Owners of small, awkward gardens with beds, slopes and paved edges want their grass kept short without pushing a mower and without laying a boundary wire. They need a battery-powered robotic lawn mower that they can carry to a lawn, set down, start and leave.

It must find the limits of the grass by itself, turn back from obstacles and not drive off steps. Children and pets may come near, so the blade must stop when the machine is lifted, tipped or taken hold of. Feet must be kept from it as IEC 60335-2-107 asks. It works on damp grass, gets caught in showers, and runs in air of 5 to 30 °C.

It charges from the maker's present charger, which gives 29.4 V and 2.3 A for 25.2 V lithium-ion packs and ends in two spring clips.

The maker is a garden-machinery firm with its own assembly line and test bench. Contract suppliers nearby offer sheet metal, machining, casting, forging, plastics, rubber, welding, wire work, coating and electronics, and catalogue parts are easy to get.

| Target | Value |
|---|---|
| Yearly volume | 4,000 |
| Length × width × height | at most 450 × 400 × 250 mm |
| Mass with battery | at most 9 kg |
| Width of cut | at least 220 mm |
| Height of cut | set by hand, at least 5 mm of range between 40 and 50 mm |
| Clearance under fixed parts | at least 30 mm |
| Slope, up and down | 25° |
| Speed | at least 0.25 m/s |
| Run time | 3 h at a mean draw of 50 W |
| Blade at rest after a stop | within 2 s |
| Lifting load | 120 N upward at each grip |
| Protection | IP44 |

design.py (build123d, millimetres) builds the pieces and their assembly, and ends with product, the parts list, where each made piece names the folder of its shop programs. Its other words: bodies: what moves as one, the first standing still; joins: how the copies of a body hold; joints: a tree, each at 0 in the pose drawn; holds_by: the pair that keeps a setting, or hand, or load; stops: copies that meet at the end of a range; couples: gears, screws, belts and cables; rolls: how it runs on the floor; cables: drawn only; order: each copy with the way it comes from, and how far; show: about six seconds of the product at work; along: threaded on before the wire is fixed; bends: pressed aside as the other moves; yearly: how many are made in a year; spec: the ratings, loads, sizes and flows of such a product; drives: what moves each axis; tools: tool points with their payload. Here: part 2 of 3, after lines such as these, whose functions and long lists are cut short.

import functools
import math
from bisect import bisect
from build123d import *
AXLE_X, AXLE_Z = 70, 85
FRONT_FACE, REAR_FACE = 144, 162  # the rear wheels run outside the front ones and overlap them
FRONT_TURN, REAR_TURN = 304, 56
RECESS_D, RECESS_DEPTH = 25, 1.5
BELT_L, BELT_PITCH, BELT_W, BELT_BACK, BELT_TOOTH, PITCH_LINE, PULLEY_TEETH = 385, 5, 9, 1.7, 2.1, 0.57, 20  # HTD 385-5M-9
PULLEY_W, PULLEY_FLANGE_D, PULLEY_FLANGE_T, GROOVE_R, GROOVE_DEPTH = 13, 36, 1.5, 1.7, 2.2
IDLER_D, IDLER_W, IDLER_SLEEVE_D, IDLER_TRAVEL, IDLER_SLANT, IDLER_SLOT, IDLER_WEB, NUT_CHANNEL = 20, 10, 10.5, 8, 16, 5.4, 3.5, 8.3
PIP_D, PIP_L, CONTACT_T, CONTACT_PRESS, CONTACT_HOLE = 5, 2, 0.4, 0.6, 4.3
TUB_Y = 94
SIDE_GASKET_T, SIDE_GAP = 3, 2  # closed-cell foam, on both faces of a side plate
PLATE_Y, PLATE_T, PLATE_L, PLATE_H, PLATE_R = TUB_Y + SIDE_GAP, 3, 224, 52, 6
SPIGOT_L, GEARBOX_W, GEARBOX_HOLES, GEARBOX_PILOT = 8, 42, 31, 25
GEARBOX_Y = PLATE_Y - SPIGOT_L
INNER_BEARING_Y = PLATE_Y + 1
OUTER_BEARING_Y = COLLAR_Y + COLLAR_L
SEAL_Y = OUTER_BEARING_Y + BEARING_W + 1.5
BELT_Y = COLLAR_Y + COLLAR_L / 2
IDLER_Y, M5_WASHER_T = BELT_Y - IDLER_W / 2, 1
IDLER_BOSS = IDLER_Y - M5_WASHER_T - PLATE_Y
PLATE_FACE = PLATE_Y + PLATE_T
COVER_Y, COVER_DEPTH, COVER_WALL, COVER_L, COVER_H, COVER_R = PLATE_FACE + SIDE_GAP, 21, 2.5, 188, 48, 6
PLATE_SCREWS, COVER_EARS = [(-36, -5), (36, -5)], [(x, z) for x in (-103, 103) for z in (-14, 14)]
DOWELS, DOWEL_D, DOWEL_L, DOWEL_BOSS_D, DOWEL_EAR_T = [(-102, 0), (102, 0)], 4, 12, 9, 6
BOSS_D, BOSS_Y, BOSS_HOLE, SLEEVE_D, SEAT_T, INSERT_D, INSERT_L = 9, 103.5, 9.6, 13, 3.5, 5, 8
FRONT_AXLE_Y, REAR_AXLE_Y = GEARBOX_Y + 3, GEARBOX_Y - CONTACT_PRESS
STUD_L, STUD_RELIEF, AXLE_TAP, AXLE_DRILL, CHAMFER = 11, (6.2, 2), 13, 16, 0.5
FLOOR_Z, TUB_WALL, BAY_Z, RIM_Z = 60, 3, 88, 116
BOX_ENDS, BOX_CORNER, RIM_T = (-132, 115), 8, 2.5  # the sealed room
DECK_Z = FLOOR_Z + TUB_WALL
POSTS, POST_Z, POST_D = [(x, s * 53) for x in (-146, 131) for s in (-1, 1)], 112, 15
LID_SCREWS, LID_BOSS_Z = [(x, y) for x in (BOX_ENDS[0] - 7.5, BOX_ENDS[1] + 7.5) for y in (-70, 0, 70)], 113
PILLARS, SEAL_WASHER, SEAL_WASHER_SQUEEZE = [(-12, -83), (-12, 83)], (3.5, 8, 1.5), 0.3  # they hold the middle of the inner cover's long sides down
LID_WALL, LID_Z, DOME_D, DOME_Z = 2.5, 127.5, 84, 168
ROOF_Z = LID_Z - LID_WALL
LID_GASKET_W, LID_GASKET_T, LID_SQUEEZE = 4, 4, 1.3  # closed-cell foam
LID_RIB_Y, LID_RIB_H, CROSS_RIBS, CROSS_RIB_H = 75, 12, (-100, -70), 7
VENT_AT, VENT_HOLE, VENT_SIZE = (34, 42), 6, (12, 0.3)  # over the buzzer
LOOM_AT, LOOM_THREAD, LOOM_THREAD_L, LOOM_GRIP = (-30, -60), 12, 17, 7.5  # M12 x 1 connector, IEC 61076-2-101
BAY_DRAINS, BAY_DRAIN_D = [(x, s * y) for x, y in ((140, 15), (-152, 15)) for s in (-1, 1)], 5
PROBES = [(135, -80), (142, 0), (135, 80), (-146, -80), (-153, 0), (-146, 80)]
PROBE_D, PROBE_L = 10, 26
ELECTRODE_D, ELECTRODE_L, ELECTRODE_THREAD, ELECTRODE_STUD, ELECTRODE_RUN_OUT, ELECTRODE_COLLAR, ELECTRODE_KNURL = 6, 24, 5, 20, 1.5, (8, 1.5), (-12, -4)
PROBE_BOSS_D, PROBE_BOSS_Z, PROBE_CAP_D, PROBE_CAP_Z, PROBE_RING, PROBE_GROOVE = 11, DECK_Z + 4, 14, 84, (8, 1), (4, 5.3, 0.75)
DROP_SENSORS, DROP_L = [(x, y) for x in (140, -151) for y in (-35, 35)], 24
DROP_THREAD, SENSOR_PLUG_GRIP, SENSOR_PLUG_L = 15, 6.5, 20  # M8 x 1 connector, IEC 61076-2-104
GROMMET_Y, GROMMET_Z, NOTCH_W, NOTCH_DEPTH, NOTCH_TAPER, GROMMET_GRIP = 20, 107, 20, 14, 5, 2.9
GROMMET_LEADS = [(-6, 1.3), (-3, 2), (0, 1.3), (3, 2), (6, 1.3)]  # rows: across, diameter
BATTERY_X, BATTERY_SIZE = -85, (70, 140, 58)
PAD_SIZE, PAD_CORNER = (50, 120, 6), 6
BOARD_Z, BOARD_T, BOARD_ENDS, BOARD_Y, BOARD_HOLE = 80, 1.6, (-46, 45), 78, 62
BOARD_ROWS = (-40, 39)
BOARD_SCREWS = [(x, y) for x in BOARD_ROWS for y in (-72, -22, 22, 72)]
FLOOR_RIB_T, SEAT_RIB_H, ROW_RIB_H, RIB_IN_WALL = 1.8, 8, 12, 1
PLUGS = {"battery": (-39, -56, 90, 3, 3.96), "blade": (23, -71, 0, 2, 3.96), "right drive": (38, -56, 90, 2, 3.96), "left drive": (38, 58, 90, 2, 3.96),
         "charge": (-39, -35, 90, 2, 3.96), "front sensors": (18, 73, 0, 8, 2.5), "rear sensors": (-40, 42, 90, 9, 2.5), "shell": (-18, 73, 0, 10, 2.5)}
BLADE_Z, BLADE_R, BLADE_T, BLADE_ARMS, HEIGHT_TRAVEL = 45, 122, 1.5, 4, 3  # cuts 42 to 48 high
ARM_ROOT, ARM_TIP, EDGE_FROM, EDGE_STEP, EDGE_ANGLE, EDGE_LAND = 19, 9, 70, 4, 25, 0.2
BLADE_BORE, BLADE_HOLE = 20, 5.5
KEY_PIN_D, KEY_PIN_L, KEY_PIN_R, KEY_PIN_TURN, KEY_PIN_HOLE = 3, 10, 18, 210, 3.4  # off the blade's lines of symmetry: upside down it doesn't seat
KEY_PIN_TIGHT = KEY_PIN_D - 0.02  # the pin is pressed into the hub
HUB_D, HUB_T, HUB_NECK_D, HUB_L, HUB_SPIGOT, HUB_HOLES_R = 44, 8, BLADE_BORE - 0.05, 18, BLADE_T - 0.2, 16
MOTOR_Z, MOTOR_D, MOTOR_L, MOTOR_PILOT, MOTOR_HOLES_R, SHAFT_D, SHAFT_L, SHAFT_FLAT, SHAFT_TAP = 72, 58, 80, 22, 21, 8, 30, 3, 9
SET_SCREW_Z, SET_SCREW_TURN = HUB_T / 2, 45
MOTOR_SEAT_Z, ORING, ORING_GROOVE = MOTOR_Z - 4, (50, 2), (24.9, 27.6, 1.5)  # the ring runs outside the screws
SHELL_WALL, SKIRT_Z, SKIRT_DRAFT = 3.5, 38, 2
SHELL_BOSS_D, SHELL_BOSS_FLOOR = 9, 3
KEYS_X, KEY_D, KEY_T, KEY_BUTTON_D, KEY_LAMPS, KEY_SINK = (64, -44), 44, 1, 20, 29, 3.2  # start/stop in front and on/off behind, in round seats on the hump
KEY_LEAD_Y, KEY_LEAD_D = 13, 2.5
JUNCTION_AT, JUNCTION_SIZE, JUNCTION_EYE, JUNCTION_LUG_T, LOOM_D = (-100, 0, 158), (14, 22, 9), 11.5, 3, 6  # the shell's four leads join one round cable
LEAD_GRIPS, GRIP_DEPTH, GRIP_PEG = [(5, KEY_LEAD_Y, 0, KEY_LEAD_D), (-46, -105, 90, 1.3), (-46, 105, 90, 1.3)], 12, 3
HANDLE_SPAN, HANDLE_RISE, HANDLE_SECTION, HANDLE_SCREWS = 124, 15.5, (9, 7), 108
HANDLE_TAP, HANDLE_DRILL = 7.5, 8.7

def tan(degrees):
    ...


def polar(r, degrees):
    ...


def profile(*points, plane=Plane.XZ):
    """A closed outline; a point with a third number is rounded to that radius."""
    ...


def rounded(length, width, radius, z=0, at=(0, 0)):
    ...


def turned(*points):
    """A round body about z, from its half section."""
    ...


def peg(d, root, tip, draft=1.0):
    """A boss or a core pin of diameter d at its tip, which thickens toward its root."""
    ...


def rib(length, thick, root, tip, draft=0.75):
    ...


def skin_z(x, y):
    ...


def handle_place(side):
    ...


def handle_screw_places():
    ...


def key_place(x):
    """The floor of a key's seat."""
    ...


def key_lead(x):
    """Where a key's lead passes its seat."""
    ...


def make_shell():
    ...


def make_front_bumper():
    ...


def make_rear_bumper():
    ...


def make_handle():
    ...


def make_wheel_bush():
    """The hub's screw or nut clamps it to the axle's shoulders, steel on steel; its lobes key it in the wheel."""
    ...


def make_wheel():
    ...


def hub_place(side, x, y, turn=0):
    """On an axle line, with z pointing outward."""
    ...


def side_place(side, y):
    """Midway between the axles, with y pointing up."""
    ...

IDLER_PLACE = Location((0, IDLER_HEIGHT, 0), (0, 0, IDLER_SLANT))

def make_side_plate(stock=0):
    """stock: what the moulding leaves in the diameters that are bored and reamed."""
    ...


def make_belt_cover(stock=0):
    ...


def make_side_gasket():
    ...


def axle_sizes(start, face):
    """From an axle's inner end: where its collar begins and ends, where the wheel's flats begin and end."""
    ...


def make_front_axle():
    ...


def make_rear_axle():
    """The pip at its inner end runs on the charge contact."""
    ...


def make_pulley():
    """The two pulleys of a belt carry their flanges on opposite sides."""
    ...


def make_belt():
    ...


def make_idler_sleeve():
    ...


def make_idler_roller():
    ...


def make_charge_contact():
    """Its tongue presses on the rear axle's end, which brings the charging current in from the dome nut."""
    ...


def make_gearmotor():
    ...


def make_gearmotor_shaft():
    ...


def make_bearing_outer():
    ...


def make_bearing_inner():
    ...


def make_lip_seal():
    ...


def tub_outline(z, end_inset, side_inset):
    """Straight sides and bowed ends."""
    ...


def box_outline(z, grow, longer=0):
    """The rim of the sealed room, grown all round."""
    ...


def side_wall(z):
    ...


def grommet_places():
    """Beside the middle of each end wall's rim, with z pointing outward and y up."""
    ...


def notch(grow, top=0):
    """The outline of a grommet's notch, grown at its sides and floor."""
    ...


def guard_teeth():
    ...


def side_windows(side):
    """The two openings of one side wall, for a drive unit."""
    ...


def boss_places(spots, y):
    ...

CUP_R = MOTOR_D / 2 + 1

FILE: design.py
def make_lower_shell():
    seat, pilot = MOTOR_SEAT_Z, MOTOR_PILOT / 2 + 0.1
    with BuildPart() as tub:
        loft([tub_outline(FLOOR_Z, 0.5, 0), tub_outline(BAY_Z, 0, 0)], ruled=True)
        loft([tub_outline(DECK_Z, TUB_WALL + 0.4, side_wall(DECK_Z)), tub_outline(BAY_Z, TUB_WALL - 0.2, side_wall(BAY_Z))], ruled=True, mode=Mode.SUBTRACT)
        loft([box_outline(DECK_Z, 0, (RIM_Z - DECK_Z) * tan(1)), box_outline(RIM_Z, 0)], ruled=True)
        loft([box_outline(z, -side_wall(z)) for z in (DECK_Z, RIM_Z)], ruled=True, mode=Mode.SUBTRACT)
        # floor ribs: across from wall to wall, and lengthwise from the battery's rib to the front wall
        reach = side_wall(DECK_Z) - RIB_IN_WALL
        across, rear, front = 2 * (TUB_Y - reach), BATTERY_X + BATTERY_SIZE[0] / 2 + RIB_IN_WALL, BOX_ENDS[1] - reach
        add(rib(FLOOR_RIB_T, across, DECK_Z, DECK_Z + SEAT_RIB_H))
        add(Pos((rear + front) / 2, 0) * rib(front - rear, FLOOR_RIB_T, DECK_Z, DECK_Z + SEAT_RIB_H))
        with Locations(*[(x, 0) for x in BOARD_ROWS]):
            add(rib(FLOOR_RIB_T, across, DECK_Z, DECK_Z + ROW_RIB_H))
        # seat of the blade motor, with a collar that runs round the hub
        add(turned((0, DECK_Z), (CUP_R + 0.5, DECK_Z), (CUP_R, MOTOR_Z, 1), (0, MOTOR_Z)))
        add(turned((0, FLOOR_Z), (CUP_R - 2.4, FLOOR_Z), (CUP_R - 2.9, seat, 1), (pilot + 2.5, seat), (pilot + 2.3, FLOOR_Z + 1), (pilot + 0.15, FLOOR_Z + 1), (pilot, seat), (pilot, MOTOR_Z - 0.5), (pilot + 0.5, MOTOR_Z),
                   (0, MOTOR_Z)), mode=Mode.SUBTRACT)
        revolve(profile((ORING_GROOVE[0], MOTOR_Z), (ORING_GROOVE[1], MOTOR_Z), (ORING_GROOVE[1], MOTOR_Z - ORING_GROOVE[2]), (ORING_GROOVE[0], MOTOR_Z - ORING_GROOVE[2])), Axis.Z, mode=Mode.SUBTRACT)
        with PolarLocations(MOTOR_HOLES_R, 4, 45):
            add(peg(4.4, MOTOR_Z, seat), mode=Mode.SUBTRACT)
        # hollow posts: the shell's bosses sit in their cups
        with Locations(*POSTS):
            add(peg(POST_D, DECK_Z, POST_Z + 2))
            add(turned((0, POST_Z), (SHELL_BOSS_D / 2 + 0.2, POST_Z), (SHELL_BOSS_D / 2 + 1, POST_Z + 2), (0, POST_Z + 2)), mode=Mode.SUBTRACT)
            add(peg(POST_D - 5, FLOOR_Z, POST_Z - TUB_WALL), mode=Mode.SUBTRACT)
            add(peg(4.6, POST_Z, POST_Z - TUB_WALL), mode=Mode.SUBTRACT)
        for x, y in LID_SCREWS:
            with Locations((x, y)):
                add(peg(7, DECK_Z, LID_BOSS_Z, 0.75))
                add(Pos(-math.copysign(5.5, x), 0) * rib(5.5, 1.4, DECK_Z, LID_BOSS_Z - 1.5, 0.6))
                add(peg(2.7, LID_BOSS_Z, LID_BOSS_Z - 13, 0.5), mode=Mode.SUBTRACT)
                add(peg(3.6, FLOOR_Z, LID_BOSS_Z - 15.5, 0.75), mode=Mode.SUBTRACT)
        for x, y in PILLARS:
            with Locations((x, y)):
                add(peg(7, DECK_Z, ROOF_Z, 0.75))
                add(Pos(0, math.copysign(5.8, y)) * rib(1.4, 6, DECK_Z, LID_BOSS_Z - 1.5, 0.6))
                add(peg(2.7, ROOF_Z, ROOF_Z - 18, 0.5), mode=Mode.SUBTRACT)
                add(peg(3.6, FLOOR_Z, ROOF_Z - 20.5, 0.75), mode=Mode.SUBTRACT)
        with Locations(*BOARD_SCREWS):
            add(peg(6, DECK_Z, BOARD_Z))
            add(peg(2.1, BOARD_Z, DECK_Z, 0.5), mode=Mode.SUBTRACT)
        for s in (-1, 1):  # low ribs round the battery
            add(Pos(BATTERY_X + s * (BATTERY_SIZE[0] / 2 + 1.3), 0) * rib(1.8, BATTERY_SIZE[1] - 30, DECK_Z, DECK_Z + 12))
            add(Pos(BATTERY_X, s * (BATTERY_SIZE[1] / 2 + 1.3)) * rib(BATTERY_SIZE[0] - 20, 1.8, DECK_Z, DECK_Z + 12))
        inner, outer, depth = PROBE_GROOVE
        with Locations(*PROBES):
            add(peg(PROBE_BOSS_D, DECK_Z, PROBE_BOSS_Z))
            add(peg(ELECTRODE_THREAD + 0.3, PROBE_BOSS_Z, FLOOR_Z), mode=Mode.SUBTRACT)
            add(turned((inner, FLOOR_Z), (outer, FLOOR_Z), (outer, FLOOR_Z + depth), (inner, FLOOR_Z + depth)), mode=Mode.SUBTRACT)
        add(guard_teeth())
        for place in grommet_places():
            extrude(place * notch(0), RIM_T, both=True, mode=Mode.SUBTRACT)
        for places, d in ((DROP_SENSORS, 8.3), (BAY_DRAINS, BAY_DRAIN_D)):
            with Locations(*places):
                add(peg(d, DECK_Z, FLOOR_Z), mode=Mode.SUBTRACT)
        add([side_windows(side) for side in (-1, 1)], mode=Mode.SUBTRACT)
        with Locations(*boss_places(PLATE_SCREWS + COVER_EARS, BOSS_Y)):
            r, root = BOSS_D / 2, TUB_Y - BOSS_Y
            add(turned((0, root - 0.6), (r + 1.1, root - 0.6), (r + 0.15, root + 0.35), (r, -0.3), (r - 0.3, 0), (0, 0)))
            add(peg(INSERT_D - 0.1, 0, root, 0.5), mode=Mode.SUBTRACT)
    return tub.part


GROOVE_Z = RIM_Z + LID_GASKET_T - LID_SQUEEZE
GASKET_OUT = (LID_GASKET_W - RIM_T) / 2
GASKET_IN = GASKET_OUT - LID_GASKET_W
EAR_T = 3


def make_inner_cover():
    out, inner, flange, roof = GASKET_OUT + 0.3, GASKET_IN - 0.3, GROOVE_Z + LID_WALL, ROOF_Z
    with BuildPart() as lid:
        loft([box_outline(LID_BOSS_Z, out + 2.3), box_outline(flange, out + 2.1)], ruled=True)
        loft([box_outline(flange, inner - 0.2), box_outline(LID_Z, inner - 0.8)], ruled=True)
        fillet(lid.edges().group_by(Axis.Z)[-1], 2.5)
        add(turned((0, LID_Z), (DOME_D / 2, LID_Z), (DOME_D / 2 - 2, DOME_Z, 10), (0, DOME_Z)))
        loft([box_outline(LID_BOSS_Z, out + 0.1), box_outline(GROOVE_Z, out)], ruled=True, mode=Mode.SUBTRACT)
        loft([box_outline(LID_BOSS_Z, inner - 0.1), box_outline(GROOVE_Z, inner)], ruled=True)
        loft([box_outline(LID_BOSS_Z, inner - 2.2), box_outline(roof, inner - 3.1)], ruled=True, mode=Mode.SUBTRACT)
        add(turned((0, roof), (DOME_D / 2 - LID_WALL + 0.1, roof), (DOME_D / 2 - 2 - LID_WALL, DOME_Z - LID_WALL, 10 - LID_WALL), (0, DOME_Z - LID_WALL)), mode=Mode.SUBTRACT)
        for x, y in LID_SCREWS:
            with BuildSketch(Plane.XY.offset(LID_BOSS_Z)):
                with Locations(Location((x, y), 180 * (x > 0))):
                    Circle(4.5)
                    Rectangle(5, 9, align=(Align.MIN, Align.CENTER))
                    Circle(1.95, mode=Mode.SUBTRACT)
            extrude(amount=EAR_T)
        for s in (-1, 1):  # ribs carry the gasket's push to the screws
            add(Pos(sum(BOX_ENDS) / 2, s * LID_RIB_Y) * rib(BOX_ENDS[1] - BOX_ENDS[0] - 2 * BOX_CORNER - 16, 1.5, LID_Z, LID_Z + LID_RIB_H))
        for x in CROSS_RIBS:  # and these that of the battery pad
            add(Pos(x, 0) * rib(1.5, 2 * LID_RIB_Y, LID_Z, LID_Z + CROSS_RIB_H))
        for at, d in ((LOOM_AT, LOOM_THREAD + 0.3), (VENT_AT, VENT_HOLE), *((at, 3.9) for at in PILLARS)):
            with Locations((*at, LID_Z)):
                Hole(d / 2, LID_WALL)
    return lid.part


def make_cover_gasket():
    with BuildPart() as gasket:
        extrude(box_outline(0, GASKET_OUT), LID_GASKET_T)
        extrude(box_outline(0, GASKET_IN), LID_GASKET_T, mode=Mode.SUBTRACT)
    return gasket.part


def make_battery_pad():
    with BuildPart() as pad:
        extrude(rounded(*PAD_SIZE[:2], PAD_CORNER), PAD_SIZE[2])
    return pad.part


# ================================================================ grass probes (z = 0 on the floor's underside)
def make_probe_electrode():
    r, stud, (d, t) = ELECTRODE_D / 2, ELECTRODE_THREAD / 2, ELECTRODE_COLLAR
    return turned((0, -ELECTRODE_L), (r, -ELECTRODE_L), (r, -t), (d / 2, -t), (d / 2, 0), (stud - 0.25, 0), (stud - 0.25, ELECTRODE_RUN_OUT), (stud, ELECTRODE_RUN_OUT), (stud, ELECTRODE_STUD), (0, ELECTRODE_STUD))


def probe_body():
    return turned((0, 0), (PROBE_D / 2 + 0.4, 0), (PROBE_D / 2 - 0.2, -PROBE_L, 2), (0, -PROBE_L))


def make_probe_sleeve():
    with BuildPart() as sleeve:
        add(probe_body())
        add(make_probe_electrode(), mode=Mode.SUBTRACT)
    return sleeve.part


def make_probe_cap():
    """Its socket pushes onto the stud, and its skirt onto the boss."""
    skirt, nut, top, r, room, socket = DECK_Z + 1 - FLOOR_Z, PROBE_BOSS_Z + 7.5 - FLOOR_Z, PROBE_CAP_Z - FLOOR_Z, PROBE_CAP_D / 2, PROBE_BOSS_D / 2 - 0.3, ELECTRODE_THREAD / 2 - 0.02
    return turned((room, skirt), (r, skirt), (r, nut + 1, 1.5), (4, nut + 3), (3.5, top, 1.5), (0, top), (0, ELECTRODE_STUD + 0.5), (socket, ELECTRODE_STUD + 0.5), (socket, nut), (room, nut))


def make_drop_sensor():
    return turned((0, DROP_THREAD), (4, DROP_THREAD), (4, 0), (PROBE_D / 2 + 0.5, 0), (PROBE_D / 2 + 0.5, -DROP_L, 1), (3.5, -DROP_L), (3.5, 1 - DROP_L), (0, 1 - DROP_L))


def make_sensor_plug():
    return turned((4, 0), (5, 0), (5, 9), (4.3, 9), (4.3, SENSOR_PLUG_L - 5), (2.5, SENSOR_PLUG_L), (0, SENSOR_PLUG_L), (0, SENSOR_PLUG_GRIP), (4, SENSOR_PLUG_GRIP))


# ================================================================ cutting unit
def make_blade_motor():
    r = MOTOR_D / 2
    with BuildPart() as case:
        revolve(profile((SHAFT_D / 2, -3), (MOTOR_PILOT / 2 - 0.5, -3), (MOTOR_PILOT / 2, -2.5), (MOTOR_PILOT / 2, 0), (r, 0, 1), (r, MOTOR_L, 2), (11, MOTOR_L), (11, MOTOR_L + 3), (SHAFT_D / 2, MOTOR_L + 3)), Axis.Z)
        with PolarLocations(MOTOR_HOLES_R, 4, 45):
            Cylinder(2, 10, align=(Align.CENTER, Align.CENTER, Align.MIN), mode=Mode.SUBTRACT)
    return case.part


def make_blade_rotor():
    """The ends of its flat stop the set screw, and so the cutting height; a screw and washer in its end keep the hub on it whatever the set screw does."""
    r, top = SHAFT_D / 2 - 0.015, MOTOR_L + 9
    with BuildPart() as rotor:
        revolve(profile((0, SHAFT_TAP - SHAFT_L), (2, SHAFT_TAP - SHAFT_L), (2, -SHAFT_L), (r - 0.5, -SHAFT_L), (r, 0.5 - SHAFT_L), (r, top - 0.5), (r - 0.5, top), (0, top)), Axis.Z)
        with Locations(Rot(0, 0, SET_SCREW_TURN) * Pos(SHAFT_FLAT + 2, 0, BLADE_Z + BLADE_T + SET_SCREW_Z - MOTOR_Z)):
            Box(4, 10, 5 + 2 * HEIGHT_TRAVEL, mode=Mode.SUBTRACT)
    return rotor.part


def make_blade_hub():
    r, bore = HUB_NECK_D / 2, SHAFT_D / 2
    with BuildPart() as hub:
        revolve(profile((bore + 0.4, -HUB_SPIGOT), (r - 0.5, -HUB_SPIGOT), (r, 0.5 - HUB_SPIGOT), (r, 0), (HUB_D / 2 - 0.5, 0), (HUB_D / 2, 0.5), (HUB_D / 2, HUB_T - 0.5), (HUB_D / 2 - 0.5, HUB_T), (r, HUB_T, 0.2),
                        (r, HUB_L - 0.5), (r - 0.5, HUB_L), (bore + 0.4, HUB_L), (bore, HUB_L - 0.4), (bore, 0.4 - HUB_SPIGOT)), Axis.Z)
        with PolarLocations(HUB_HOLES_R, BLADE_ARMS):
            Hole(2.5)
        with PolarLocations(KEY_PIN_R, 1, KEY_PIN_TURN):
            Hole(KEY_PIN_TIGHT / 2)
        with Locations(Rot(0, 0, SET_SCREW_TURN) * Location((HUB_D / 2, 0, SET_SCREW_Z), (0, 90, 0))):
            Hole(2.5, HUB_D / 2)
    return hub.part


EDGE_Y = ARM_TIP + EDGE_STEP
TIP_X = round(math.sqrt(BLADE_R ** 2 - EDGE_Y ** 2))


def blade_outline():
    """Counter-clockwise; the cutting edge of each arm stands proud, so that the grinding wheel runs out."""
    arm = [(TIP_X, 2 - ARM_TIP, 3), (TIP_X, EDGE_Y), (EDGE_FROM, EDGE_Y), (EDGE_FROM - 2, ARM_TIP - 1, 3), (ARM_ROOT, ARM_ROOT, 14)]
    return [(*tuple(Vector(p[:2]).rotate(Axis.Z, k * 360 / BLADE_ARMS))[:2], *p[2:]) for k in range(BLADE_ARMS) for p in arm]


def make_blade():
    with BuildPart() as blade:
        extrude(profile(*blade_outline(), plane=Plane.XY), BLADE_T, dir=(0, 0, 1))
        Hole(BLADE_BORE / 2)
        with PolarLocations(HUB_HOLES_R, BLADE_ARMS):
            Hole(BLADE_HOLE / 2)
        with PolarLocations(KEY_PIN_R, 2, KEY_PIN_TURN):  # two, for balance
            Hole(KEY_PIN_HOLE / 2)
        bevel = profile((EDGE_Y, EDGE_LAND), (EDGE_Y, BLADE_T), (EDGE_Y - (BLADE_T - EDGE_LAND) / tan(EDGE_ANGLE), BLADE_T), plane=Plane.YZ.offset(EDGE_FROM - 4))
        for k in range(BLADE_ARMS):
            extrude(bevel.rotate(Axis.Z, k * 360 / BLADE_ARMS), BLADE_R, dir=polar(1, k * 360 / BLADE_ARMS), mode=Mode.SUBTRACT)
    return blade.part


# ================================================================ electrics
BOARD_CORNER, BOARD_SCREW_HOLE = 3, 3.2


def make_control_board():
    with BuildPart() as board:
        extrude(rounded(BOARD_ENDS[1] - BOARD_ENDS[0], 2 * BOARD_Y, BOARD_CORNER, at=(sum(BOARD_ENDS) / 2, 0)), BOARD_T)
        Hole(BOARD_HOLE / 2)
        with Locations(*BOARD_SCREWS):
            Hole(BOARD_SCREW_HOLE / 2)
        for x, y, turn, ways, pitch in PLUGS.values():  # for the sockets' pins
            with Locations(Location((x, y), turn)):
                with GridLocations(pitch, 0, ways, 1):
                    Hole(0.85 if pitch > 3 else 0.475)
    return board.part


def make_battery():
    with BuildPart() as battery:
        Box(*BATTERY_SIZE, align=(Align.CENTER, Align.CENTER, Align.MIN))
        fillet(battery.edges(), 3)
    return battery.part


def make_key():
    """A sealed membrane key between two lamps."""
    with BuildPart() as key:
        revolve(profile((0, 0), (KEY_D / 2, 0), (KEY_D / 2, KEY_T), (KEY_BUTTON_D / 2, KEY_T), (KEY_BUTTON_D / 2 - 1.5, KEY_T + 1), (0, KEY_T + 1)), Axis.Z)
        with GridLocations(KEY_LAMPS, 0, 2, 1):
            add(turned((0, KEY_T), (1.8, KEY_T), (1.3, KEY_T + 0.5), (0, KEY_T + 0.5)))
    return key.part


def make_loom_junction():
    long, wide, high = JUNCTION_SIZE
    with BuildPart() as junction:
        extrude(rounded(long, wide, 2, at=(JUNCTION_EYE, 0)), -high)
        with BuildSketch():
            Circle(4.5)
            Rectangle(JUNCTION_EYE, 9, align=(Align.MIN, Align.CENTER))
            Circle(1.95, mode=Mode.SUBTRACT)
        extrude(amount=-JUNCTION_LUG_T)
    return junction.part


def plug_sizes(ways, pitch):
    """Length and width of a JST socket, and the height of its plug over the board."""
    return ((ways - 1) * pitch + 4.9, 5.8, 10) if pitch < 3 else ((ways - 1) * pitch + 5.8, 9.4, 16)


def make_socket(ways, pitch):
    long, wide, high = plug_sizes(ways, pitch)
    with BuildPart() as socket:
        Box(long, wide, 0.7 * high, align=(Align.CENTER, Align.CENTER, Align.MIN))
        add(make_plug(ways, pitch, grip=0), mode=Mode.SUBTRACT)
    return socket.part


def make_plug(ways, pitch, grip=0.04):
    long, wide, high = plug_sizes(ways, pitch)
    with BuildPart() as plug:
        with BuildSketch(Plane.XY.offset(2)):
            Rectangle(long - 1.6 + grip, wide - 1.6 + grip)
            Rectangle(1.5, wide / 2, align=(Align.CENTER, Align.MIN))  # key
        extrude(amount=high - 2)
    return plug.part


PANEL_FLANGE, ELBOW_Z, ELBOW_L = 3, 20, 31


def make_panel_connector():
    """Its flange, with a sealing ring, lies under the inner cover."""
    r = LOOM_THREAD / 2
    return turned((0, -PANEL_FLANGE - 4), (r - 1, -PANEL_FLANGE - 4), (r - 1, -PANEL_FLANGE), (r + 3, -PANEL_FLANGE), (r + 3, 0), (r, 0), (r, LOOM_THREAD_L - 0.5), (r - 0.5, LOOM_THREAD_L),
                  (r - 1.8, LOOM_THREAD_L), (r - 1.8, LOOM_THREAD_L - LOOM_GRIP), (0, LOOM_THREAD_L - LOOM_GRIP))


def make_angled_plug():
    r = LOOM_THREAD / 2
    with BuildPart() as plug:
        revolve(profile((r, 0), (r + 1.5, 0), (r + 1.5, 11), (r + 1, 11), (r + 1, ELBOW_Z + r + 1, 3), (0, ELBOW_Z + r + 1), (0, LOOM_GRIP), (r, LOOM_GRIP)), Axis.Z)
        with Locations(Location((0, 0, ELBOW_Z), (0, 90, 0))):
            add(turned((0, 0), (r, 0), (r, ELBOW_L - 10), (r - 1, ELBOW_L), (0, ELBOW_L)))
    return plug.part


def make_vent_membrane():
    with BuildPart() as membrane:
        Cylinder(VENT_SIZE[0] / 2, VENT_SIZE[1], align=(Align.CENTER, Align.CENTER, Align.MIN))
    return membrane.part


TERMINAL_T, TERMINAL_REACH, TERMINAL_H = 0.8, 8, 7


def make_ring_terminal():
    with BuildPart() as terminal:
        with BuildSketch():
            Circle(4)
            Rectangle(TERMINAL_REACH, 3.4, align=(Align.MIN, Align.CENTER))
            Circle(2.15, mode=Mode.SUBTRACT)
        extrude(amount=TERMINAL_T)
        with Locations((TERMINAL_REACH, 0)):
            Cylinder(1.8, TERMINAL_H, align=(Align.CENTER, Align.CENTER, Align.MIN))
    return terminal.part


def make_grommet():
    """The notch squeezes its neck, and the neck the leads. Its flanges end under the inner cover's skirts."""
    height, flange = GROMMET_Z - RIM_Z, 1.5
    with BuildPart() as grommet:
        extrude(notch(2, LID_BOSS_Z - 0.5 - RIM_Z), GROMMET_GRIP / 2 + flange, both=True)
        Box(2 * NOTCH_W, 4 * NOTCH_DEPTH, GROMMET_GRIP, mode=Mode.SUBTRACT)
        extrude(notch(0.5), GROMMET_GRIP / 2, both=True)
        with BuildSketch():
            for across, d in GROMMET_LEADS:
                with Locations((across, height)):
                    Circle(d / 2)
                    Rectangle(0.1, -height, align=(Align.CENTER, Align.MIN))  # slit
        extrude(amount=GROMMET_GRIP, both=True, mode=Mode.SUBTRACT)
    return grommet.part


def make_o_ring(bore, cord):
    with BuildPart() as ring:
        Torus((bore + cord) / 2, cord / 2)
    return ring.part


# ================================================================ fasteners, to their standards
def make_screw(d, length, head_d, head_h, key, dome=False, point=0):
    """key: across the flats of its socket; 0 for a cross recess. point: the length of a tapping screw's tip."""
    r = d / 2
    tip = [(0, -length), (0.1 * d, -length), (r, point - length)] if point else [(0, -length), (r - 0.5, -length), (r, 0.5 - length)]
    with BuildPart() as screw:
        with BuildSketch(Plane.XZ):
            with BuildLine():
                if dome:
                    Polyline((0.2 * head_d, head_h), (0, head_h), *tip, (r, 0), (head_d / 2, 0), (head_d / 2, 0.15 * head_h))
                    RadiusArc((head_d / 2, 0.15 * head_h), (0.2 * head_d, head_h), -0.55 * head_d)
                else:
                    edge = (0.1 if key else 0.4) * head_h
                    Polyline((0, head_h), *tip, (r, 0), (head_d / 2, 0), (head_d / 2, head_h - edge), (head_d / 2 - edge, head_h), close=True)
            make_face()
        revolve(axis=Axis.Z)
        with BuildSketch(Plane.XY.offset(head_h)):
            if key:
                RegularPolygon(key / 2, 6, major_radius=False)
            else:
                Rectangle(0.5 * head_d, 0.12 * head_d)
                Rectangle(0.12 * head_d, 0.5 * head_d)
        extrude(amount=-0.55 * head_h, mode=Mode.SUBTRACT)
    return screw.part


def make_set_screw(d, length):
    with BuildPart() as screw:
        add(turned((0, 0), (d / 2, 0), (d / 2, 0.6 - length), (d / 2 - 0.6, -length), (0, -length)))
        with BuildSketch():
            RegularPolygon(d / 4, 6, major_radius=False)
        extrude(amount=-3, mode=Mode.SUBTRACT)
    return screw.part


def make_nut(d, flats, high, collar=0, dome=0):
    """collar: the whole height of a nylon-insert nut; dome: that of a dome nut."""
    corner = flats / math.sqrt(3)
    edge = (corner - flats / 2) * 0.8
    with BuildPart() as nut:
        with BuildSketch():
            RegularPolygon(flats / 2, 6, major_radius=False)
        extrude(amount=high)
        add(turned((0, 0), (flats / 2 - 0.1, 0), (corner + 0.1, edge), (corner + 0.1, high - edge), (flats / 2 - 0.1, high), (0, high)), mode=Mode.INTERSECT)
        r = 0.473 * flats
        if collar:
            add(turned((0, high), (r, high), (r, collar, 0.6), (0, collar)))
        if dome:
            add(turned((0, high), (r, high), (r, dome, r - 0.2), (0, dome)))
        Cylinder(d / 2, 0.6 * dome or collar or high, align=(Align.CENTER, Align.CENTER, Align.MIN), mode=Mode.SUBTRACT)
    return nut.part


def make_insert():
    return turned((2, -INSERT_L), (INSERT_D / 2, -INSERT_L), (INSERT_D / 2, 0), (2, 0))


def make_dowel(d, length):
    edge = d / 10
    return turned((0, 0), (d / 2 - edge, 0), (d / 2, edge), (d / 2, length - edge), (d / 2 - edge, length), (0, length))


def make_washer(bore, d, thick):
    return turned((bore / 2, 0), (d / 2, 0), (d / 2, thick), (bore / 2, thick))


# ================================================================ places
SIDES = (-1, 1)  # right, left
WHEELS = [(side, x, face, turn) for side in SIDES for x, face, turn in ((AXLE_X, FRONT_FACE, FRONT_TURN), (-AXLE_X, REAR_FACE, REAR_TURN))]
FRONTS, REARS = WHEELS[::2], WHEELS[1::2]
FLIP = Rot(180, 0, 0)
WASHER_T, END_WASHER_T, HUB_WASHER_T, BIG_WASHER_T, WAVE_WASHER_T = 0.8, 1, 1.6, 2, 0.5
BOARD_TOP = BOARD_Z + BOARD_T
CONTACT_Y = GEARBOX_Y - CONTACT_T
# The upper screw of a charge contact holds its ring terminal; a wave washer keeps the two pressed together when the side plate settles.
CONTACT_NUTS_Y = {1: CONTACT_Y - WASHER_T - WAVE_WASHER_T, -1: CONTACT_Y - WASHER_T}  # upper, lower
SENSOR_PLUG_Z = FLOOR_Z + DROP_THREAD - SENSOR_PLUG_GRIP
PANEL_PLACE = Pos(*LOOM_AT, ROOF_Z)
ANGLED_PLUG_PLACE = PANEL_PLACE * Pos(0, 0, LOOM_THREAD_L - LOOM_GRIP)


def plug_place(name):
    x, y, turn, *_ = PLUGS[name]
    return Location((x, y, BOARD_TOP), (0, 0, turn))


def idler_place(side, y):
    return side_place(side, y) * IDLER_PLACE


def contact_screw(side, y, up):
    """One of the two screws of a charge contact, pointing outward, its x toward the axle line."""
    return Plane((GEARBOX_HOLES / 2 - AXLE_X, side * y, AXLE_Z + up * GEARBOX_HOLES / 2), x_dir=(0, 0, -up), z_dir=(0, side, 0)).location


CONTACT_TERMINALS = [contact_screw(side, CONTACT_Y, 1) * FLIP for side in SIDES]
HANDLE_SEATS = [place * Pos(0, 0, -SHELL_WALL) * FLIP for place in handle_screw_places()]
HANDLE_TERMINALS = HANDLE_SEATS[::2]

if __name__ == "__main__":
    wheel, handle, side_plate, belt_cover, side_gasket = make_wheel(), make_handle(), make_side_plate(), make_belt_cover(), make_side_gasket()
    front_axle, rear_axle, pulley, belt, contact = make_front_axle(), make_rear_axle(), make_pulley(), make_belt(), make_charge_contact()
    gearmotor, gearmotor_shaft, outer_ring, inner_ring, lip_seal = make_gearmotor(), make_gearmotor_shaft(), make_bearing_outer(), make_bearing_inner(), make_lip_seal()
    electrode, sleeve, drop_sensor, terminal = make_probe_electrode(), make_probe_sleeve(), make_drop_sensor(), make_ring_terminal()
    power_socket, power_plug = make_socket(2, 3.96), make_plug(2, 3.96)
    hub_screw, blade_screw = make_screw(8, 12, 14, 4.4, 5, dome=True), make_screw(5, 10, 9.5, 2.75, 3, dome=True)
    motor_screw, drive_screw, gearbox_screw, contact_bolt = (make_screw(4, length, 7, 4, 3) for length in (10, 12, 16, 20))
    handle_screw, insert = make_screw(4, 10, 8, 3.1, 0), make_insert()
    shell_screw, cover_screw, board_screw = make_screw(4.2, 16, 8, 3.5, 0, point=3.4), make_screw(3.5, 13, 6.6, 2.9, 0, point=2.8), make_screw(2.9, 13, 5.5, 2.4, 0, point=2.3)
    dome_nut, lock_nut, sensor_nut = make_nut(8, 13, 6.4, dome=16), make_nut(4, 7, 3.2, collar=5), make_nut(8, 13, 4)
    washer, hub_washer, big_washer = make_washer(4.3, 9, WASHER_T), make_washer(8.4, 16, HUB_WASHER_T), make_washer(8.4, 24, BIG_WASHER_T)
    wave_washer = make_washer(4.3, 9, WAVE_WASHER_T)  # pressed flat
    bush, dowel, idler_sleeve, idler_roller = make_wheel_bush(), make_dowel(DOWEL_D, DOWEL_L), make_idler_sleeve(), make_idler_roller()
    idler_screw, idler_nut, probe_nut, m5_washer = make_screw(5, 20, 9.5, 2.75, 3, dome=True), make_nut(5, 8, 4.7), make_nut(5, 8, 4.7, collar=6.2), make_washer(5.3, 10, M5_WASHER_T)
    probe_ring, probe_cap, sensor_plug, grommet, key, seal_washer = make_o_ring(*PROBE_RING), make_probe_cap(), make_sensor_plug(), make_grommet(), make_key(), make_washer(*SEAL_WASHER)
    bearings = [hub_place(side, x, y) for side, x, *_ in WHEELS for y in (INNER_BEARING_Y, OUTER_BEARING_Y)]
    bosses = boss_places(PLATE_SCREWS + COVER_EARS, BOSS_Y)
    hub = Pos(0, 0, BLADE_Z + BLADE_T)
    two_way = [name for name, plug in PLUGS.items() if plug[3] == 2]
    assembly = Compound(children=[
        Location((0, 0, 0)) * make_lower_shell(),  # Lower shell-1
        Location((0, 0, 0)) * make_shell(),  # Shell-1
        Location((0, 0, 0)) * make_front_bumper(),  # Front bumper-1
        Location((0, 0, 0)) * make_rear_bumper(),  # Rear bumper-1
        *[handle_place(side) * handle for side in SIDES],  # Handle
        *[seat * Pos(0, 0, WASHER_T) * handle_screw for seat in HANDLE_SEATS],  # Handle screw
        key_place(KEYS_X[0]) * key,  # Start key-1
        key_place(KEYS_X[1]) * key,  # Power key-1
        Pos(JUNCTION_AT) * make_loom_junction(),  # Loom junction-1
        Pos(JUNCTION_AT) * Pos(0, 0, -JUNCTION_LUG_T) * FLIP * cover_screw,  # Junction screw-1
        *[Pos(x, y, POST_Z - TUB_WALL) * FLIP * shell_screw for x, y in POSTS],  # Shell screw
        *[hub_place(*place) * wheel for place in WHEELS],  # Wheel
        *[hub_place(*place) * bush for place in WHEELS],  # Wheel bush
        *[hub_place(side, x, face - RECESS_DEPTH) * hub_washer for side, x, face, _ in FRONTS],  # Hub washer
        *[hub_place(side, x, face - RECESS_DEPTH + HUB_WASHER_T) * hub_screw for side, x, face, _ in FRONTS],  # Hub screw
        *[hub_place(side, x, face - RECESS_DEPTH) * big_washer for side, x, face, _ in REARS],  # Large washer
        *[hub_place(side, x, face - RECESS_DEPTH + BIG_WASHER_T, 30) * dome_nut for side, x, face, _ in REARS],  # Dome nut
        *[hub_place(side, x, FRONT_AXLE_Y, turn) * front_axle for side, x, _, turn in FRONTS],  # Front axle
        *[hub_place(side, x, REAR_AXLE_Y, turn) * rear_axle for side, x, _, turn in REARS],  # Rear axle
        *[hub_place(side, x, BELT_Y, turn) * Rot(180 * (x < 0), 0, 0) * Pos(0, 0, -PULLEY_W / 2) * pulley for side, x, _, turn in WHEELS],  # Pulley
        *[side_place(side, BELT_Y) * belt for side in SIDES],  # Belt
        *[idler_place(side, IDLER_Y) * idler_sleeve for side in SIDES],  # Idler sleeve
        *[idler_place(side, IDLER_Y) * idler_roller for side in SIDES],  # Idler roller
        *[idler_place(side, IDLER_Y + IDLER_W) * idler_screw for side in SIDES],  # Idler screw
        *[idler_place(side, PLATE_Y + IDLER_BOSS) * m5_washer for side in SIDES],  # Idler washer
        *[idler_place(side, PLATE_Y + IDLER_BOSS - IDLER_WEB) * FLIP * idler_nut for side in SIDES],  # Idler nut
        *[place * outer_ring for place in bearings],  # Bearing outer ring
        *[place * inner_ring for place in bearings],  # Bearing inner ring
        *[hub_place(side, x, SEAL_Y) * lip_seal for side, x, *_ in WHEELS],  # Lip seal
        *[side_place(side, PLATE_Y) * side_plate for side in SIDES],  # Side plate
        *[side_place(side, COVER_Y) * belt_cover for side in SIDES],  # Belt cover
        *[place * dowel for place in boss_places(DOWELS, COVER_Y - DOWEL_L / 2)],  # Dowel
        *[hub_place(side, 0, y) * side_gasket for side in SIDES for y in (PLATE_Y - SIDE_GASKET_T, PLATE_FACE)],  # Side gasket
        *[hub_place(side, x, GEARBOX_Y) * gearmotor for side, x, *_ in FRONTS],  # Gearmotor
        *[hub_place(side, x, GEARBOX_Y, turn) * gearmotor_shaft for side, x, _, turn in FRONTS],  # Gearmotor shaft
        *[hub_place(side, AXLE_X, PLATE_FACE) * hole * gearbox_screw for side in SIDES for hole in GridLocations(GEARBOX_HOLES, GEARBOX_HOLES, 2, 2)],  # Gearbox screw
        *[hub_place(side, x, CONTACT_Y) * contact for side, x, *_ in REARS],  # Charge contact
        *[contact_screw(side, PLATE_FACE, up) * contact_bolt for side in SIDES for up in (1, -1)],  # Contact screw
        *[contact_screw(side, y, up) * FLIP * Rot(0, 0, 30) * lock_nut for side in SIDES for up, y in CONTACT_NUTS_Y.items()],  # Contact nut
        *[contact_screw(side, CONTACT_NUTS_Y[-1], -1) * washer for side in SIDES],  # Contact washer
        *[contact_screw(side, CONTACT_NUTS_Y[1], 1) * wave_washer for side in SIDES],  # Wave washer
        *[place * insert for place in bosses],  # Insert
        *[place * Pos(0, 0, SEAT_T) * washer for place in bosses],  # Drive washer
        *[place * Pos(0, 0, SEAT_T + WASHER_T) * drive_screw for place in bosses],  # Drive screw
        *[seat * washer for seat in HANDLE_SEATS[1::2]],  # Handle washer

        Pos(0, 0, MOTOR_Z) * make_blade_motor(),  # Blade motor-1
        Pos(0, 0, MOTOR_Z) * make_blade_rotor(),  # Blade rotor-1
        Pos(0, 0, MOTOR_Z - ORING_GROOVE[2] / 2) * make_o_ring(*ORING),  # Motor O-ring-1
        *[Pos(0, 0, MOTOR_SEAT_Z) * hole * FLIP * motor_screw for hole in PolarLocations(MOTOR_HOLES_R, 4, 45)],  # Motor screw
        hub * make_blade_hub(),  # Blade hub-1
        hub * Rot(0, 0, SET_SCREW_TURN) * Location((SHAFT_FLAT + 16, 0, SET_SCREW_Z), (0, 90, 0)) * make_set_screw(5, 16),  # Set screw-1
        hub * Pos(*polar(KEY_PIN_R, KEY_PIN_TURN), HUB_T - KEY_PIN_L) * make_dowel(KEY_PIN_D, KEY_PIN_L),  # Blade pin-1
        Pos(0, 0, MOTOR_Z - SHAFT_L - END_WASHER_T) * make_washer(4.3, 12, END_WASHER_T),  # End washer-1
        Pos(0, 0, MOTOR_Z - SHAFT_L - END_WASHER_T) * FLIP * make_screw(4, 8, 7.6, 2.2, 2.5, dome=True),  # End screw-1
        Pos(0, 0, BLADE_Z) * make_blade(),  # Blade-1
        *[Pos(0, 0, BLADE_Z) * hole * FLIP * blade_screw for hole in PolarLocations(HUB_HOLES_R, BLADE_ARMS)],  # Blade screw
        *[Pos(x, y, FLOOR_Z) * electrode for x, y in PROBES],  # Probe electrode
        *[Pos(x, y, FLOOR_Z) * sleeve for x, y in PROBES],  # Probe sleeve
        *[Pos(x, y, FLOOR_Z + PROBE_GROOVE[2] / 2) * probe_ring for x, y in PROBES],  # Probe O-ring
        *[Pos(x, y, PROBE_BOSS_Z) * m5_washer for x, y in PROBES],  # Probe washer
        *[Pos(x, y, PROBE_BOSS_Z + M5_WASHER_T) * probe_nut for x, y in PROBES],  # Probe nut
        *[Pos(x, y, FLOOR_Z) * probe_cap for x, y in PROBES],  # Probe cap
        *[place * terminal for place in CONTACT_TERMINALS + HANDLE_TERMINALS],  # Ring terminal
        *[Pos(x, y, FLOOR_Z) * drop_sensor for x, y in DROP_SENSORS],  # Drop-off sensor
        *[Location((x, y, DECK_Z), (0, 0, 30)) * sensor_nut for x, y in DROP_SENSORS],  # Sensor nut
        *[Pos(x, y, SENSOR_PLUG_Z) * sensor_plug for x, y in DROP_SENSORS],  # Sensor connector
        grommet_places()[0] * grommet,  # Rear grommet-1
        grommet_places()[1] * grommet,  # Front grommet-1
        Pos(0, 0, BOARD_Z) * make_control_board(),  # Control board-1
        *[Pos(x, y, BOARD_TOP) * board_screw for x, y in BOARD_SCREWS],  # Board screw
        *[plug_place(name) * power_socket for name in two_way],  # Power socket
        *[plug_place(name) * power_plug for name in two_way],  # Power plug
        plug_place("battery") * make_socket(*PLUGS["battery"][3:]),  # Battery socket-1
        plug_place("battery") * make_plug(*PLUGS["battery"][3:]),  # Battery plug-1
        plug_place("front sensors") * make_socket(*PLUGS["front sensors"][3:]),  # Front sensor socket-1
        plug_place("front sensors") * make_plug(*PLUGS["front sensors"][3:]),  # Front sensor plug-1
        plug_place("rear sensors") * make_socket(*PLUGS["rear sensors"][3:]),  # Rear sensor socket-1
        plug_place("rear sensors") * make_plug(*PLUGS["rear sensors"][3:]),  # Rear sensor plug-1
        plug_place("shell") * make_socket(*PLUGS["shell"][3:]),  # Loom socket-1
        plug_place("shell") * make_plug(*PLUGS["shell"][3:]),  # Loom plug-1
        Pos(BATTERY_X, 0, DECK_Z) * make_battery(),  # Battery-1
        Pos(BATTERY_X, 0, ROOF_Z - PAD_SIZE[2]) * make_battery_pad(),  # Battery pad-1
        Location((0, 0, 0)) * make_inner_cover(),  # Inner cover-1
        Pos(0, 0, GROOVE_Z - LID_GASKET_T) * make_cover_gasket(),  # Cover gasket-1
        Pos(*VENT_AT, LID_Z) * make_vent_membrane(),  # Vent membrane-1
        PANEL_PLACE * make_panel_connector(),  # Panel connector-1
        Pos(*LOOM_AT, LID_Z) * make_nut(LOOM_THREAD, 18, 6),  # Panel nut-1
        ANGLED_PLUG_PLACE * make_angled_plug(),  # Angled plug-1
        *[Pos(x, y, LID_BOSS_Z + EAR_T) * cover_screw for x, y in LID_SCREWS],  # Cover screw
        *[Pos(x, y, LID_Z) * seal_washer for x, y in PILLARS],  # Sealing washer
        *[Pos(x, y, LID_Z + SEAL_WASHER[2] - SEAL_WASHER_SQUEEZE) * cover_screw for x, y in PILLARS],  # Pillar screw
    ])


# ================================================================ the product
def copies(name, *numbers):
    return [f"{name}-{n}" for n in numbers]


def first(name, count):
    return copies(name, *range(1, count + 1))


def made(folder, material, finish, **more):
    return {"folder": folder, "material": material, "finish": finish, **more}


def stainless(name):
    return {"bought": name, "material": "stainless steel 304", "finish": "stainless steel"}


def thread(male, d, pitch, start, end):
    return {"male": male, "d": d, "pitch": pitch, "from": list(start), "to": list(end)}


def put(names, way=None, travel=30):
    return {"put": [names] if isinstance(names, str) else names, **({"from": list(way), "travel": travel} if way else {})}


def lead(d, colour, start, *way, end, leaves, arrives):
    """A cable on the frame from start to end; each point of its way is passed toward the next."""
    points = [Vector(p[:3] if isinstance(p, tuple) else p) for p in (start, *way, end)]
    through = [((b - a).normalized() + (c - b).normalized()) if len(p) == 3 else Vector(p[3]) for a, b, c, p in zip(points, points[1:], points[2:], way)]
    return {"d": d, "finish": f"{colour} plastic", "through": [["frame", [round(v, 1) for v in p], [round(v, 2) for v in Vector(n).normalized()]] for p, n in zip(points, [leaves, *through, arrives])]}


def pin(name, number):
    """Where a lead leaves a plug."""
    ways, pitch = PLUGS[name][3:]
    return (plug_place(name) * Pos((number - (ways + 1) / 2) * pitch, 0, plug_sizes(ways, pitch)[2])).position


def barrel(place):
    return (place * Pos(TERMINAL_REACH, 0, TERMINAL_H)).position


UP, DOWN, AHEAD, BACK = (0, 0, 1), (0, 0, -1), (1, 0, 0), (-1, 0, 0)
RIGHT, LEFT = (0, -1, 0), (0, 1, 0)


def power_leads():
    face, cap = BATTERY_X + BATTERY_SIZE[0] / 2, MOTOR_Z + MOTOR_L
    leads = [lead(d, colour, (face, pin("battery", n).Y, pin("battery", n).Z + 11), end=pin("battery", n), leaves=AHEAD, arrives=DOWN) for n, d, colour in ((1, 2.4, "red"), (2, 2.4, "black"), (3, 1.2, "yellow"))]
    for n, colour, shift in ((1, "red", -2), (2, "black", 2)):
        leads.append(lead(2.4, colour, (shift, -19, cap), (shift, -26.5, cap + 8, RIGHT), (shift, -34, cap, DOWN), (shift, -34, 128, DOWN), (11 + shift, -52, 114, (0.5, -0.85, -0.1)),
                          end=pin("blade", n), leaves=UP, arrives=DOWN))
        for side, name in zip(SIDES, ("right drive", "left drive")):
            end = pin(name, n)
            leads.append(lead(1.8, colour, (AXLE_X - side * shift, side * 6, AXLE_Z + 17), (62 - side * shift, side * 17, 113, (-0.6, side * 0.8, 0)), (46 - side * shift, end.Y - side * 12, 111, (-0.5, side * 0.85, -0.1)),
                              end=end, leaves=UP, arrives=DOWN))
    for n, (side, colour, terminal) in enumerate(zip(SIDES, ("red", "black"), CONTACT_TERMINALS), 1):
        end, inward = pin("charge", n), (0, -side, 0)
        leads.append(lead(1.6, colour, barrel(terminal), (-47, side * 66, 95, inward), (-47, end.Y + side * 22, 101, (0, -side, 0.4)), (-43, end.Y + side * 7, 106, (0.6, -side * 0.8, 0)), end=end, leaves=inward, arrives=DOWN))
    return leads


def sensor_leads():
    """From each bay round the posts, through the wall's grommet, to the board: over the gearmotors in front, round the battery behind."""
    leads, z = [], GROMMET_Z
    for way, wall, plug, probes, sensors, post in ((1, BOX_ENDS[1], "front sensors", PROBES[:3], DROP_SENSORS[:2], POSTS[-1]), (-1, BOX_ENDS[0], "rear sensors", PROBES[3:], DROP_SENSORS[2:], POSTS[0])):
        starts = sorted([(*at, PROBE_CAP_Z) for at in probes] + [(*at, SENSOR_PLUG_Z + SENSOR_PLUG_L) for at in sensors], key=lambda start: start[1])
        bay, inward = lambda back: post[0] + way * (12.5 - back), (-way, 0, 0)
        ways = [[(bay(0), -58, 99, LEFT), (bay(3), -8, 107, LEFT)], [(bay(2), -20, 101, (0, 1, 0.2)), (bay(4), 4, 103, LEFT)], [(bay(2), 12, 98)], [(bay(7), 30, 103)], [(bay(0), 58, 99, RIGHT), (bay(3), 40, 109, RIGHT)]]
        for k, (start, outside_way, (across, d)) in enumerate(zip(starts, ways, GROMMET_LEADS)):
            y, high, end = GROMMET_Y + across, z - across, pin(plug, k + 2)
            if way > 0:
                inside_way = [(wall - 8, y, z, BACK), (86, y + 8, 116, (-0.8, 0.55, 0.15)), (end.X + 12, 60 + across / 2, 113, (-0.7, 0.55, -0.4))]
            else:
                inside_way = [(wall + 4, y, z, AHEAD), (wall + 10, y + 8, z - across / 2, LEFT), (wall + 10, 67, high, LEFT), (wall + 18, 75, high, AHEAD), (-52, 75, high, AHEAD), (-41, 64, high, RIGHT),
                              (end.X, end.Y + 10, high, (0, -1, -0.1))]
            leads.append(lead(d, "grey" if k % 2 else "blue", start, *outside_way, (wall + way * 6, y, z, inward), *inside_way, end=end, leaves=UP, arrives=DOWN))
    return leads


def shell_loom():
    """The leads of keys and handles meet in the junction. From there one cable lies in a turn round the dome, so that the shell can be set down beside the mower
    while it is plugged. Inside, a pigtail crosses to the board."""
    gripped = lambda x, y, way: (x, y, skin_z(x, y) - GRIP_DEPTH - 2, way)
    (long, wide, high), (x, _, top) = JUNCTION_SIZE, JUNCTION_AT
    middle, level = x + JUNCTION_EYE, top - high / 2
    inlet = lambda y: dict(end=(middle + long / 2, y, level), arrives=BACK)
    start_key, power_key = (key_lead(at) for at in KEYS_X)
    leads = [lead(KEY_LEAD_D, "black", start_key, (start_key.X - 10, start_key.Y, 171, BACK), gripped(*LEAD_GRIPS[0][:2], BACK), (-40, 9, 172, (-1, -0.15, -0.3)), leaves=DOWN, **inlet(2.5)),
             lead(KEY_LEAD_D, "black", power_key, (power_key.X - 12, -9, 167, (-1, 0.3, -0.8)), leaves=DOWN, **inlet(-2.5))]
    for side, terminal, (x, y, _, d) in zip(SIDES, HANDLE_TERMINALS, LEAD_GRIPS[1:]):
        leads.append(lead(d, "green", barrel(terminal), (-43, side * 130, 179), gripped(x, y, (0, -side, 0)), (-58, side * 60, 160), (-66, side * 20, level + 1), leaves=DOWN, **inlet(side * 7)))
    r, z = 65, LID_Z + 6
    leads.append(lead(LOOM_D, "black", (middle, wide / 2, level), (middle + 9, 44, 147, (0.6, 0.8, -0.3)), *[(*polar(r, a), z, (*polar(1, a - 90), 0)) for a in (100, 50, 0)],
                      (*polar(r, -45), z + 11, (*polar(1, -135), 0.5)), end=(ANGLED_PLUG_PLACE * Pos(ELBOW_L, 0, ELBOW_Z)).position, leaves=LEFT, arrives=BACK))
    x, y = LOOM_AT
    end = pin("shell", 5.5)
    return leads + [lead(4, "grey", (PANEL_PLACE * Pos(0, 0, -PANEL_FLANGE - 4)).position, (x - 2, y + 16, 104, (-0.2, 1, 0)), (x - 9, -15, 112, (0, 1, 0.2)), (x - 7, 20, 117, (0.2, 1, 0)), (end.X - 2, end.Y - 18, 114, (0.2, 1, -0.2)),
                         end=end, leaves=DOWN, arrives=DOWN)]


WHEEL_NAMES = ["right front wheel", "right rear wheel", "left front wheel", "left rear wheel"]
GEARMOTOR = "DC gear motor 24 V 20 W brushed, 120:1, 35 rpm, 2.5 N m"
BLADE_MOTOR = "DC motor 24 V 85 W brushed, 4000 rpm, 0.2 N m"
BEARING = "sealed ball bearing 6902-2RS, 15 x 28 x 7"
IDLER = f"belt idler roller {IDLER_D} x {IDLER_W}, bore 5, on two sealed ball bearings"
IDLER_NAMES = ["right idler", "left idler"]
CONNECTORS = {"Battery": "JST VH 3-way", "Power": "JST VH 2-way", "Front sensor": "JST XH 8-way", "Rear sensor": "JST XH 9-way", "Loom": "JST XH 10-way"}
SOCKETS, PLUG_COPIES = ([f"{name} {part}-{n}" for name in CONNECTORS for n in range(1, 5 if name == "Power" else 2)] for part in ("socket", "plug"))
# Rows: fastener, how many, what it screws into, how many to each
LOCKED = [("Hub screw", 2, "Front axle", 1), ("Dome nut", 2, "Rear axle", 1), ("Blade screw", 4, "Blade hub", 4), ("Motor screw", 4, "Blade motor", 4), ("Gearbox screw", 8, "Gearmotor", 4),
          ("Drive screw", 12, "Insert", 1), ("Handle screw", 4, "Handle", 2), ("Sensor nut", 4, "Drop-off sensor", 1), ("Panel nut", 1, "Panel connector", 1),
          ("End screw", 1, "Blade rotor", 1), ("Idler screw", 2, "Idler nut", 1)]
FRONT_END, REAR_END = axle_sizes(FRONT_AXLE_Y, FRONT_FACE)[3], axle_sizes(REAR_AXLE_Y, REAR_FACE)[3]


def wheel_body(k):
    n = k // 2 + 1
    own = ("Rear axle", "Large washer", "Dome nut") if k % 2 else ("Front axle", "Hub washer", "Hub screw", "Gearmotor shaft")
    return [f"Wheel-{k + 1}", f"Wheel bush-{k + 1}", f"Pulley-{k + 1}", *copies("Bearing inner ring", 2 * k + 1, 2 * k + 2), *(f"{name}-{n}" for name in own)]


def bearing(n):
    return [f"Bearing outer ring-{n}", f"Bearing inner ring-{n}"]


def drive_unit(n):
    """One side's drive is built on the bench and slid into the lower shell. The bearings are pressed on the loose axles by their inner rings, and the axles then slip
    into the plate by hand, with the belt slack. For a new belt, cover and idler come off and the rear axle is drawn out."""
    side, name, b = SIDES[n - 1], ("right", "left")[n - 1], 4 * (n - 1)
    out, inward, two = (0, side, 0), (0, -side, 0), (2 * n - 1, 2 * n)
    screwed = lambda numbers: [put(copies("Drive washer", *numbers), out, 30), put(copies("Drive screw", *numbers), out, 40)]
    bosses = range(6 * n - 5, 6 * n + 1)
    return [
        {"group": f"{name} front axle", "steps": [put(f"Front axle-{n}"), put(f"Pulley-{2 * n - 1}", out, 45), put(bearing(b + 2), out), put(bearing(b + 1), inward, 20)]},
        {"group": f"{name} rear axle", "steps": [put(f"Rear axle-{n}"), put(f"Pulley-{2 * n}", inward, 35), put(bearing(b + 4), out, 60), put(bearing(b + 3), inward, 20)]},
        {"group": f"{name} belt cover", "steps": [put(f"Belt cover-{n}"), put(copies("Lip seal", *two), out, 10)]},
        {"group": f"{name} drive", "steps": [
            put(f"Side plate-{n}"), put(copies("Dowel", *two), out, 15), put(f"Side gasket-{2 * n - 1}", inward, 15), put(f"Side gasket-{2 * n}", out, 15),
            put([f"Gearmotor-{n}", f"Gearmotor shaft-{n}"], inward, 20), put(copies("Gearbox screw", *range(b + 1, b + 5)), out, 25),
            put(copies("Contact screw", *two), out, 25), put(f"Charge contact-{n}", inward, 15), put([f"Ring terminal-{n}", f"Contact washer-{n}"], inward, 15),
            put(f"Wave washer-{n}", inward, 15), put(copies("Contact nut", *two), inward, 15),
            put(f"@{name} front axle", out), put(f"Belt-{n}", out, 45), put(f"@{name} rear axle", out, 35),
            put(f"Idler nut-{n}", inward, 15), put(f"Idler washer-{n}", out, 20), put([f"Idler sleeve-{n}", f"Idler roller-{n}"], out, 20), put(f"Idler screw-{n}", out)]},
        put(copies("Insert", *bosses), out, 15), put(f"@{name} drive", out, 110), *screwed(bosses[:2]), put(f"@{name} belt cover", out, 80), *screwed(bosses[2:])]


product = {
    "name": "Four-wheel-drive robotic lawn mower",
    "yearly": 4000,
    "pieces": {
        "Shell": made("shell", "ASA", "#1c4536 plastic"),
        "Front bumper": made("front_bumper", "rubber EPDM", "#2b2b2c rubber"),
        "Rear bumper": made("rear_bumper", "rubber EPDM", "#2b2b2c rubber"),
        "Handle": made("handle", "aluminium A380", "#d0d2d6 paint", threads=[thread(False, 4, 0.7, (x, 0, 0), (x, 0, HANDLE_TAP)) for x in (-HANDLE_SCREWS / 2, HANDLE_SCREWS / 2)]),
        "Wheel": made("wheel", "PA6-GF30", "black plastic"),
        "Wheel bush": made("wheel_bush", "sintered stainless steel", "stainless steel"),
        "Lower shell": made("lower_shell", "PA6-GF30", "black plastic"),
        "Inner cover": made("inner_cover", "PA6-GF30", "black plastic"),
        "Cover gasket": made("cover_gasket", "foam", "black foam"),  # closed-cell EPDM, like the side gasket
        "Side gasket": made("side_gasket", "foam", "black foam"),
        "Battery pad": made("battery_pad", "foam", "dark grey foam"),
        "Side plate": made("side_plate", "PA6-GF30", "black plastic"),
        "Belt cover": made("belt_cover", "PA6-GF30", "black plastic"),
        "Front axle": made("front_axle", "stainless steel 303", "stainless steel", threads=[thread(False, 8, 1.25, (0, 0, FRONT_END), (0, 0, FRONT_END - AXLE_TAP))]),
        "Rear axle": made("rear_axle", "stainless steel 303", "stainless steel", threads=[thread(True, 8, 1.25, (0, 0, REAR_END + STUD_L), (0, 0, REAR_END + STUD_RELIEF[1]))]),
        "Pulley": made("pulley", "sintered steel", "blackened steel"),
        "Charge contact": made("charge_contact", "phosphor bronze", "phosphor bronze", flexible=True),
        "Blade hub": made("blade_hub", "aluminium 6061-T6", "aluminium", threads=[
            *[thread(False, 5, 0.8, (*polar(HUB_HOLES_R, a), 0), (*polar(HUB_HOLES_R, a), HUB_T)) for a in range(0, 360, 360 // BLADE_ARMS)],
            thread(False, 5, 0.8, *[(*polar(d / 2, SET_SCREW_TURN), SET_SCREW_Z) for d in (HUB_D, SHAFT_D)])]),
        "Blade": made("blade", "stainless steel 420", "stainless steel"),
        "Probe electrode": made("probe_electrode", "stainless steel 304", "stainless steel", threads=[thread(True, ELECTRODE_THREAD, 0.8, (0, 0, ELECTRODE_STUD), (0, 0, ELECTRODE_RUN_OUT))]),
        "Probe sleeve": made("probe_sleeve", "ASA", "#2e2e2c plastic"),
        "Control board": made("control_board", "FR4", "green"),
        "Gearmotor": {"bought": GEARMOTOR, "finish": "zinc steel", "grams": 505,
                      "threads": [thread(False, 4, 0.7, (x, y, 0), (x, y, -8)) for x in (-GEARBOX_HOLES / 2, GEARBOX_HOLES / 2) for y in (-GEARBOX_HOLES / 2, GEARBOX_HOLES / 2)]},
        "Gearmotor shaft": {"bought": GEARMOTOR, "finish": "steel", "grams": 16},
        "Blade motor": {"bought": BLADE_MOTOR, "finish": "black paint", "grams": 855,
                        "threads": [thread(False, 4, 0.7, (*polar(MOTOR_HOLES_R, a), 0), (*polar(MOTOR_HOLES_R, a), 10)) for a in range(45, 360, 90)]},
        "Blade rotor": {"bought": BLADE_MOTOR, "finish": "steel", "grams": 45,
                        "threads": [thread(False, 4, 0.7, (0, 0, -SHAFT_L), (0, 0, SHAFT_TAP - SHAFT_L))]},
        "Battery": {"bought": "lithium-ion battery pack 25.2 V 6.9 Ah (7S3P 18650) with protection board and thermistor", "finish": "#2a5db0 plastic", "grams": 1200},
        "Start key": {"bought": "sealed membrane key, 44 across, with a 15k end-of-line resistor, two LEDs and a 4-core lead", "finish": "#d9e68c plastic", "grams": 4},
        "Power key": {"bought": "sealed membrane key, 44 across, with two LEDs and a 4-core lead", "finish": "#d9e68c plastic", "grams": 4},
        "Loom junction": {"bought": "overmoulded cable splitter with screw eye, one 10-core cable to four leads, IP67", "finish": "black plastic", "grams": 5},
        "Drop-off sensor": {"bought": "infrared proximity sensor M8 x 1 with 3-pin connector, 5 V, range 80 mm, IP67", "finish": "#2e2e2c plastic", "grams": 12, "threads": [thread(True, 8, 1, (0, 0, DROP_THREAD), (0, 0, 0))]},
        "Sensor connector": {"bought": "M8 cable socket, 3 poles, with locking ring, moulded on its lead, IP67", "finish": "black plastic", "grams": 5, "threads": [thread(False, 8, 1, (0, 0, 0), (0, 0, SENSOR_PLUG_GRIP))]},
        "Probe cap": {"bought": "push-on terminal for an M5 stud, in a sealing boot", "material": "silicone", "finish": "black rubber", "grams": 2},
        "Belt": {"bought": f"toothed belt HTD {BELT_L}-5M-{BELT_W}", "material": "rubber CR", "finish": "black rubber", "grams": 13},
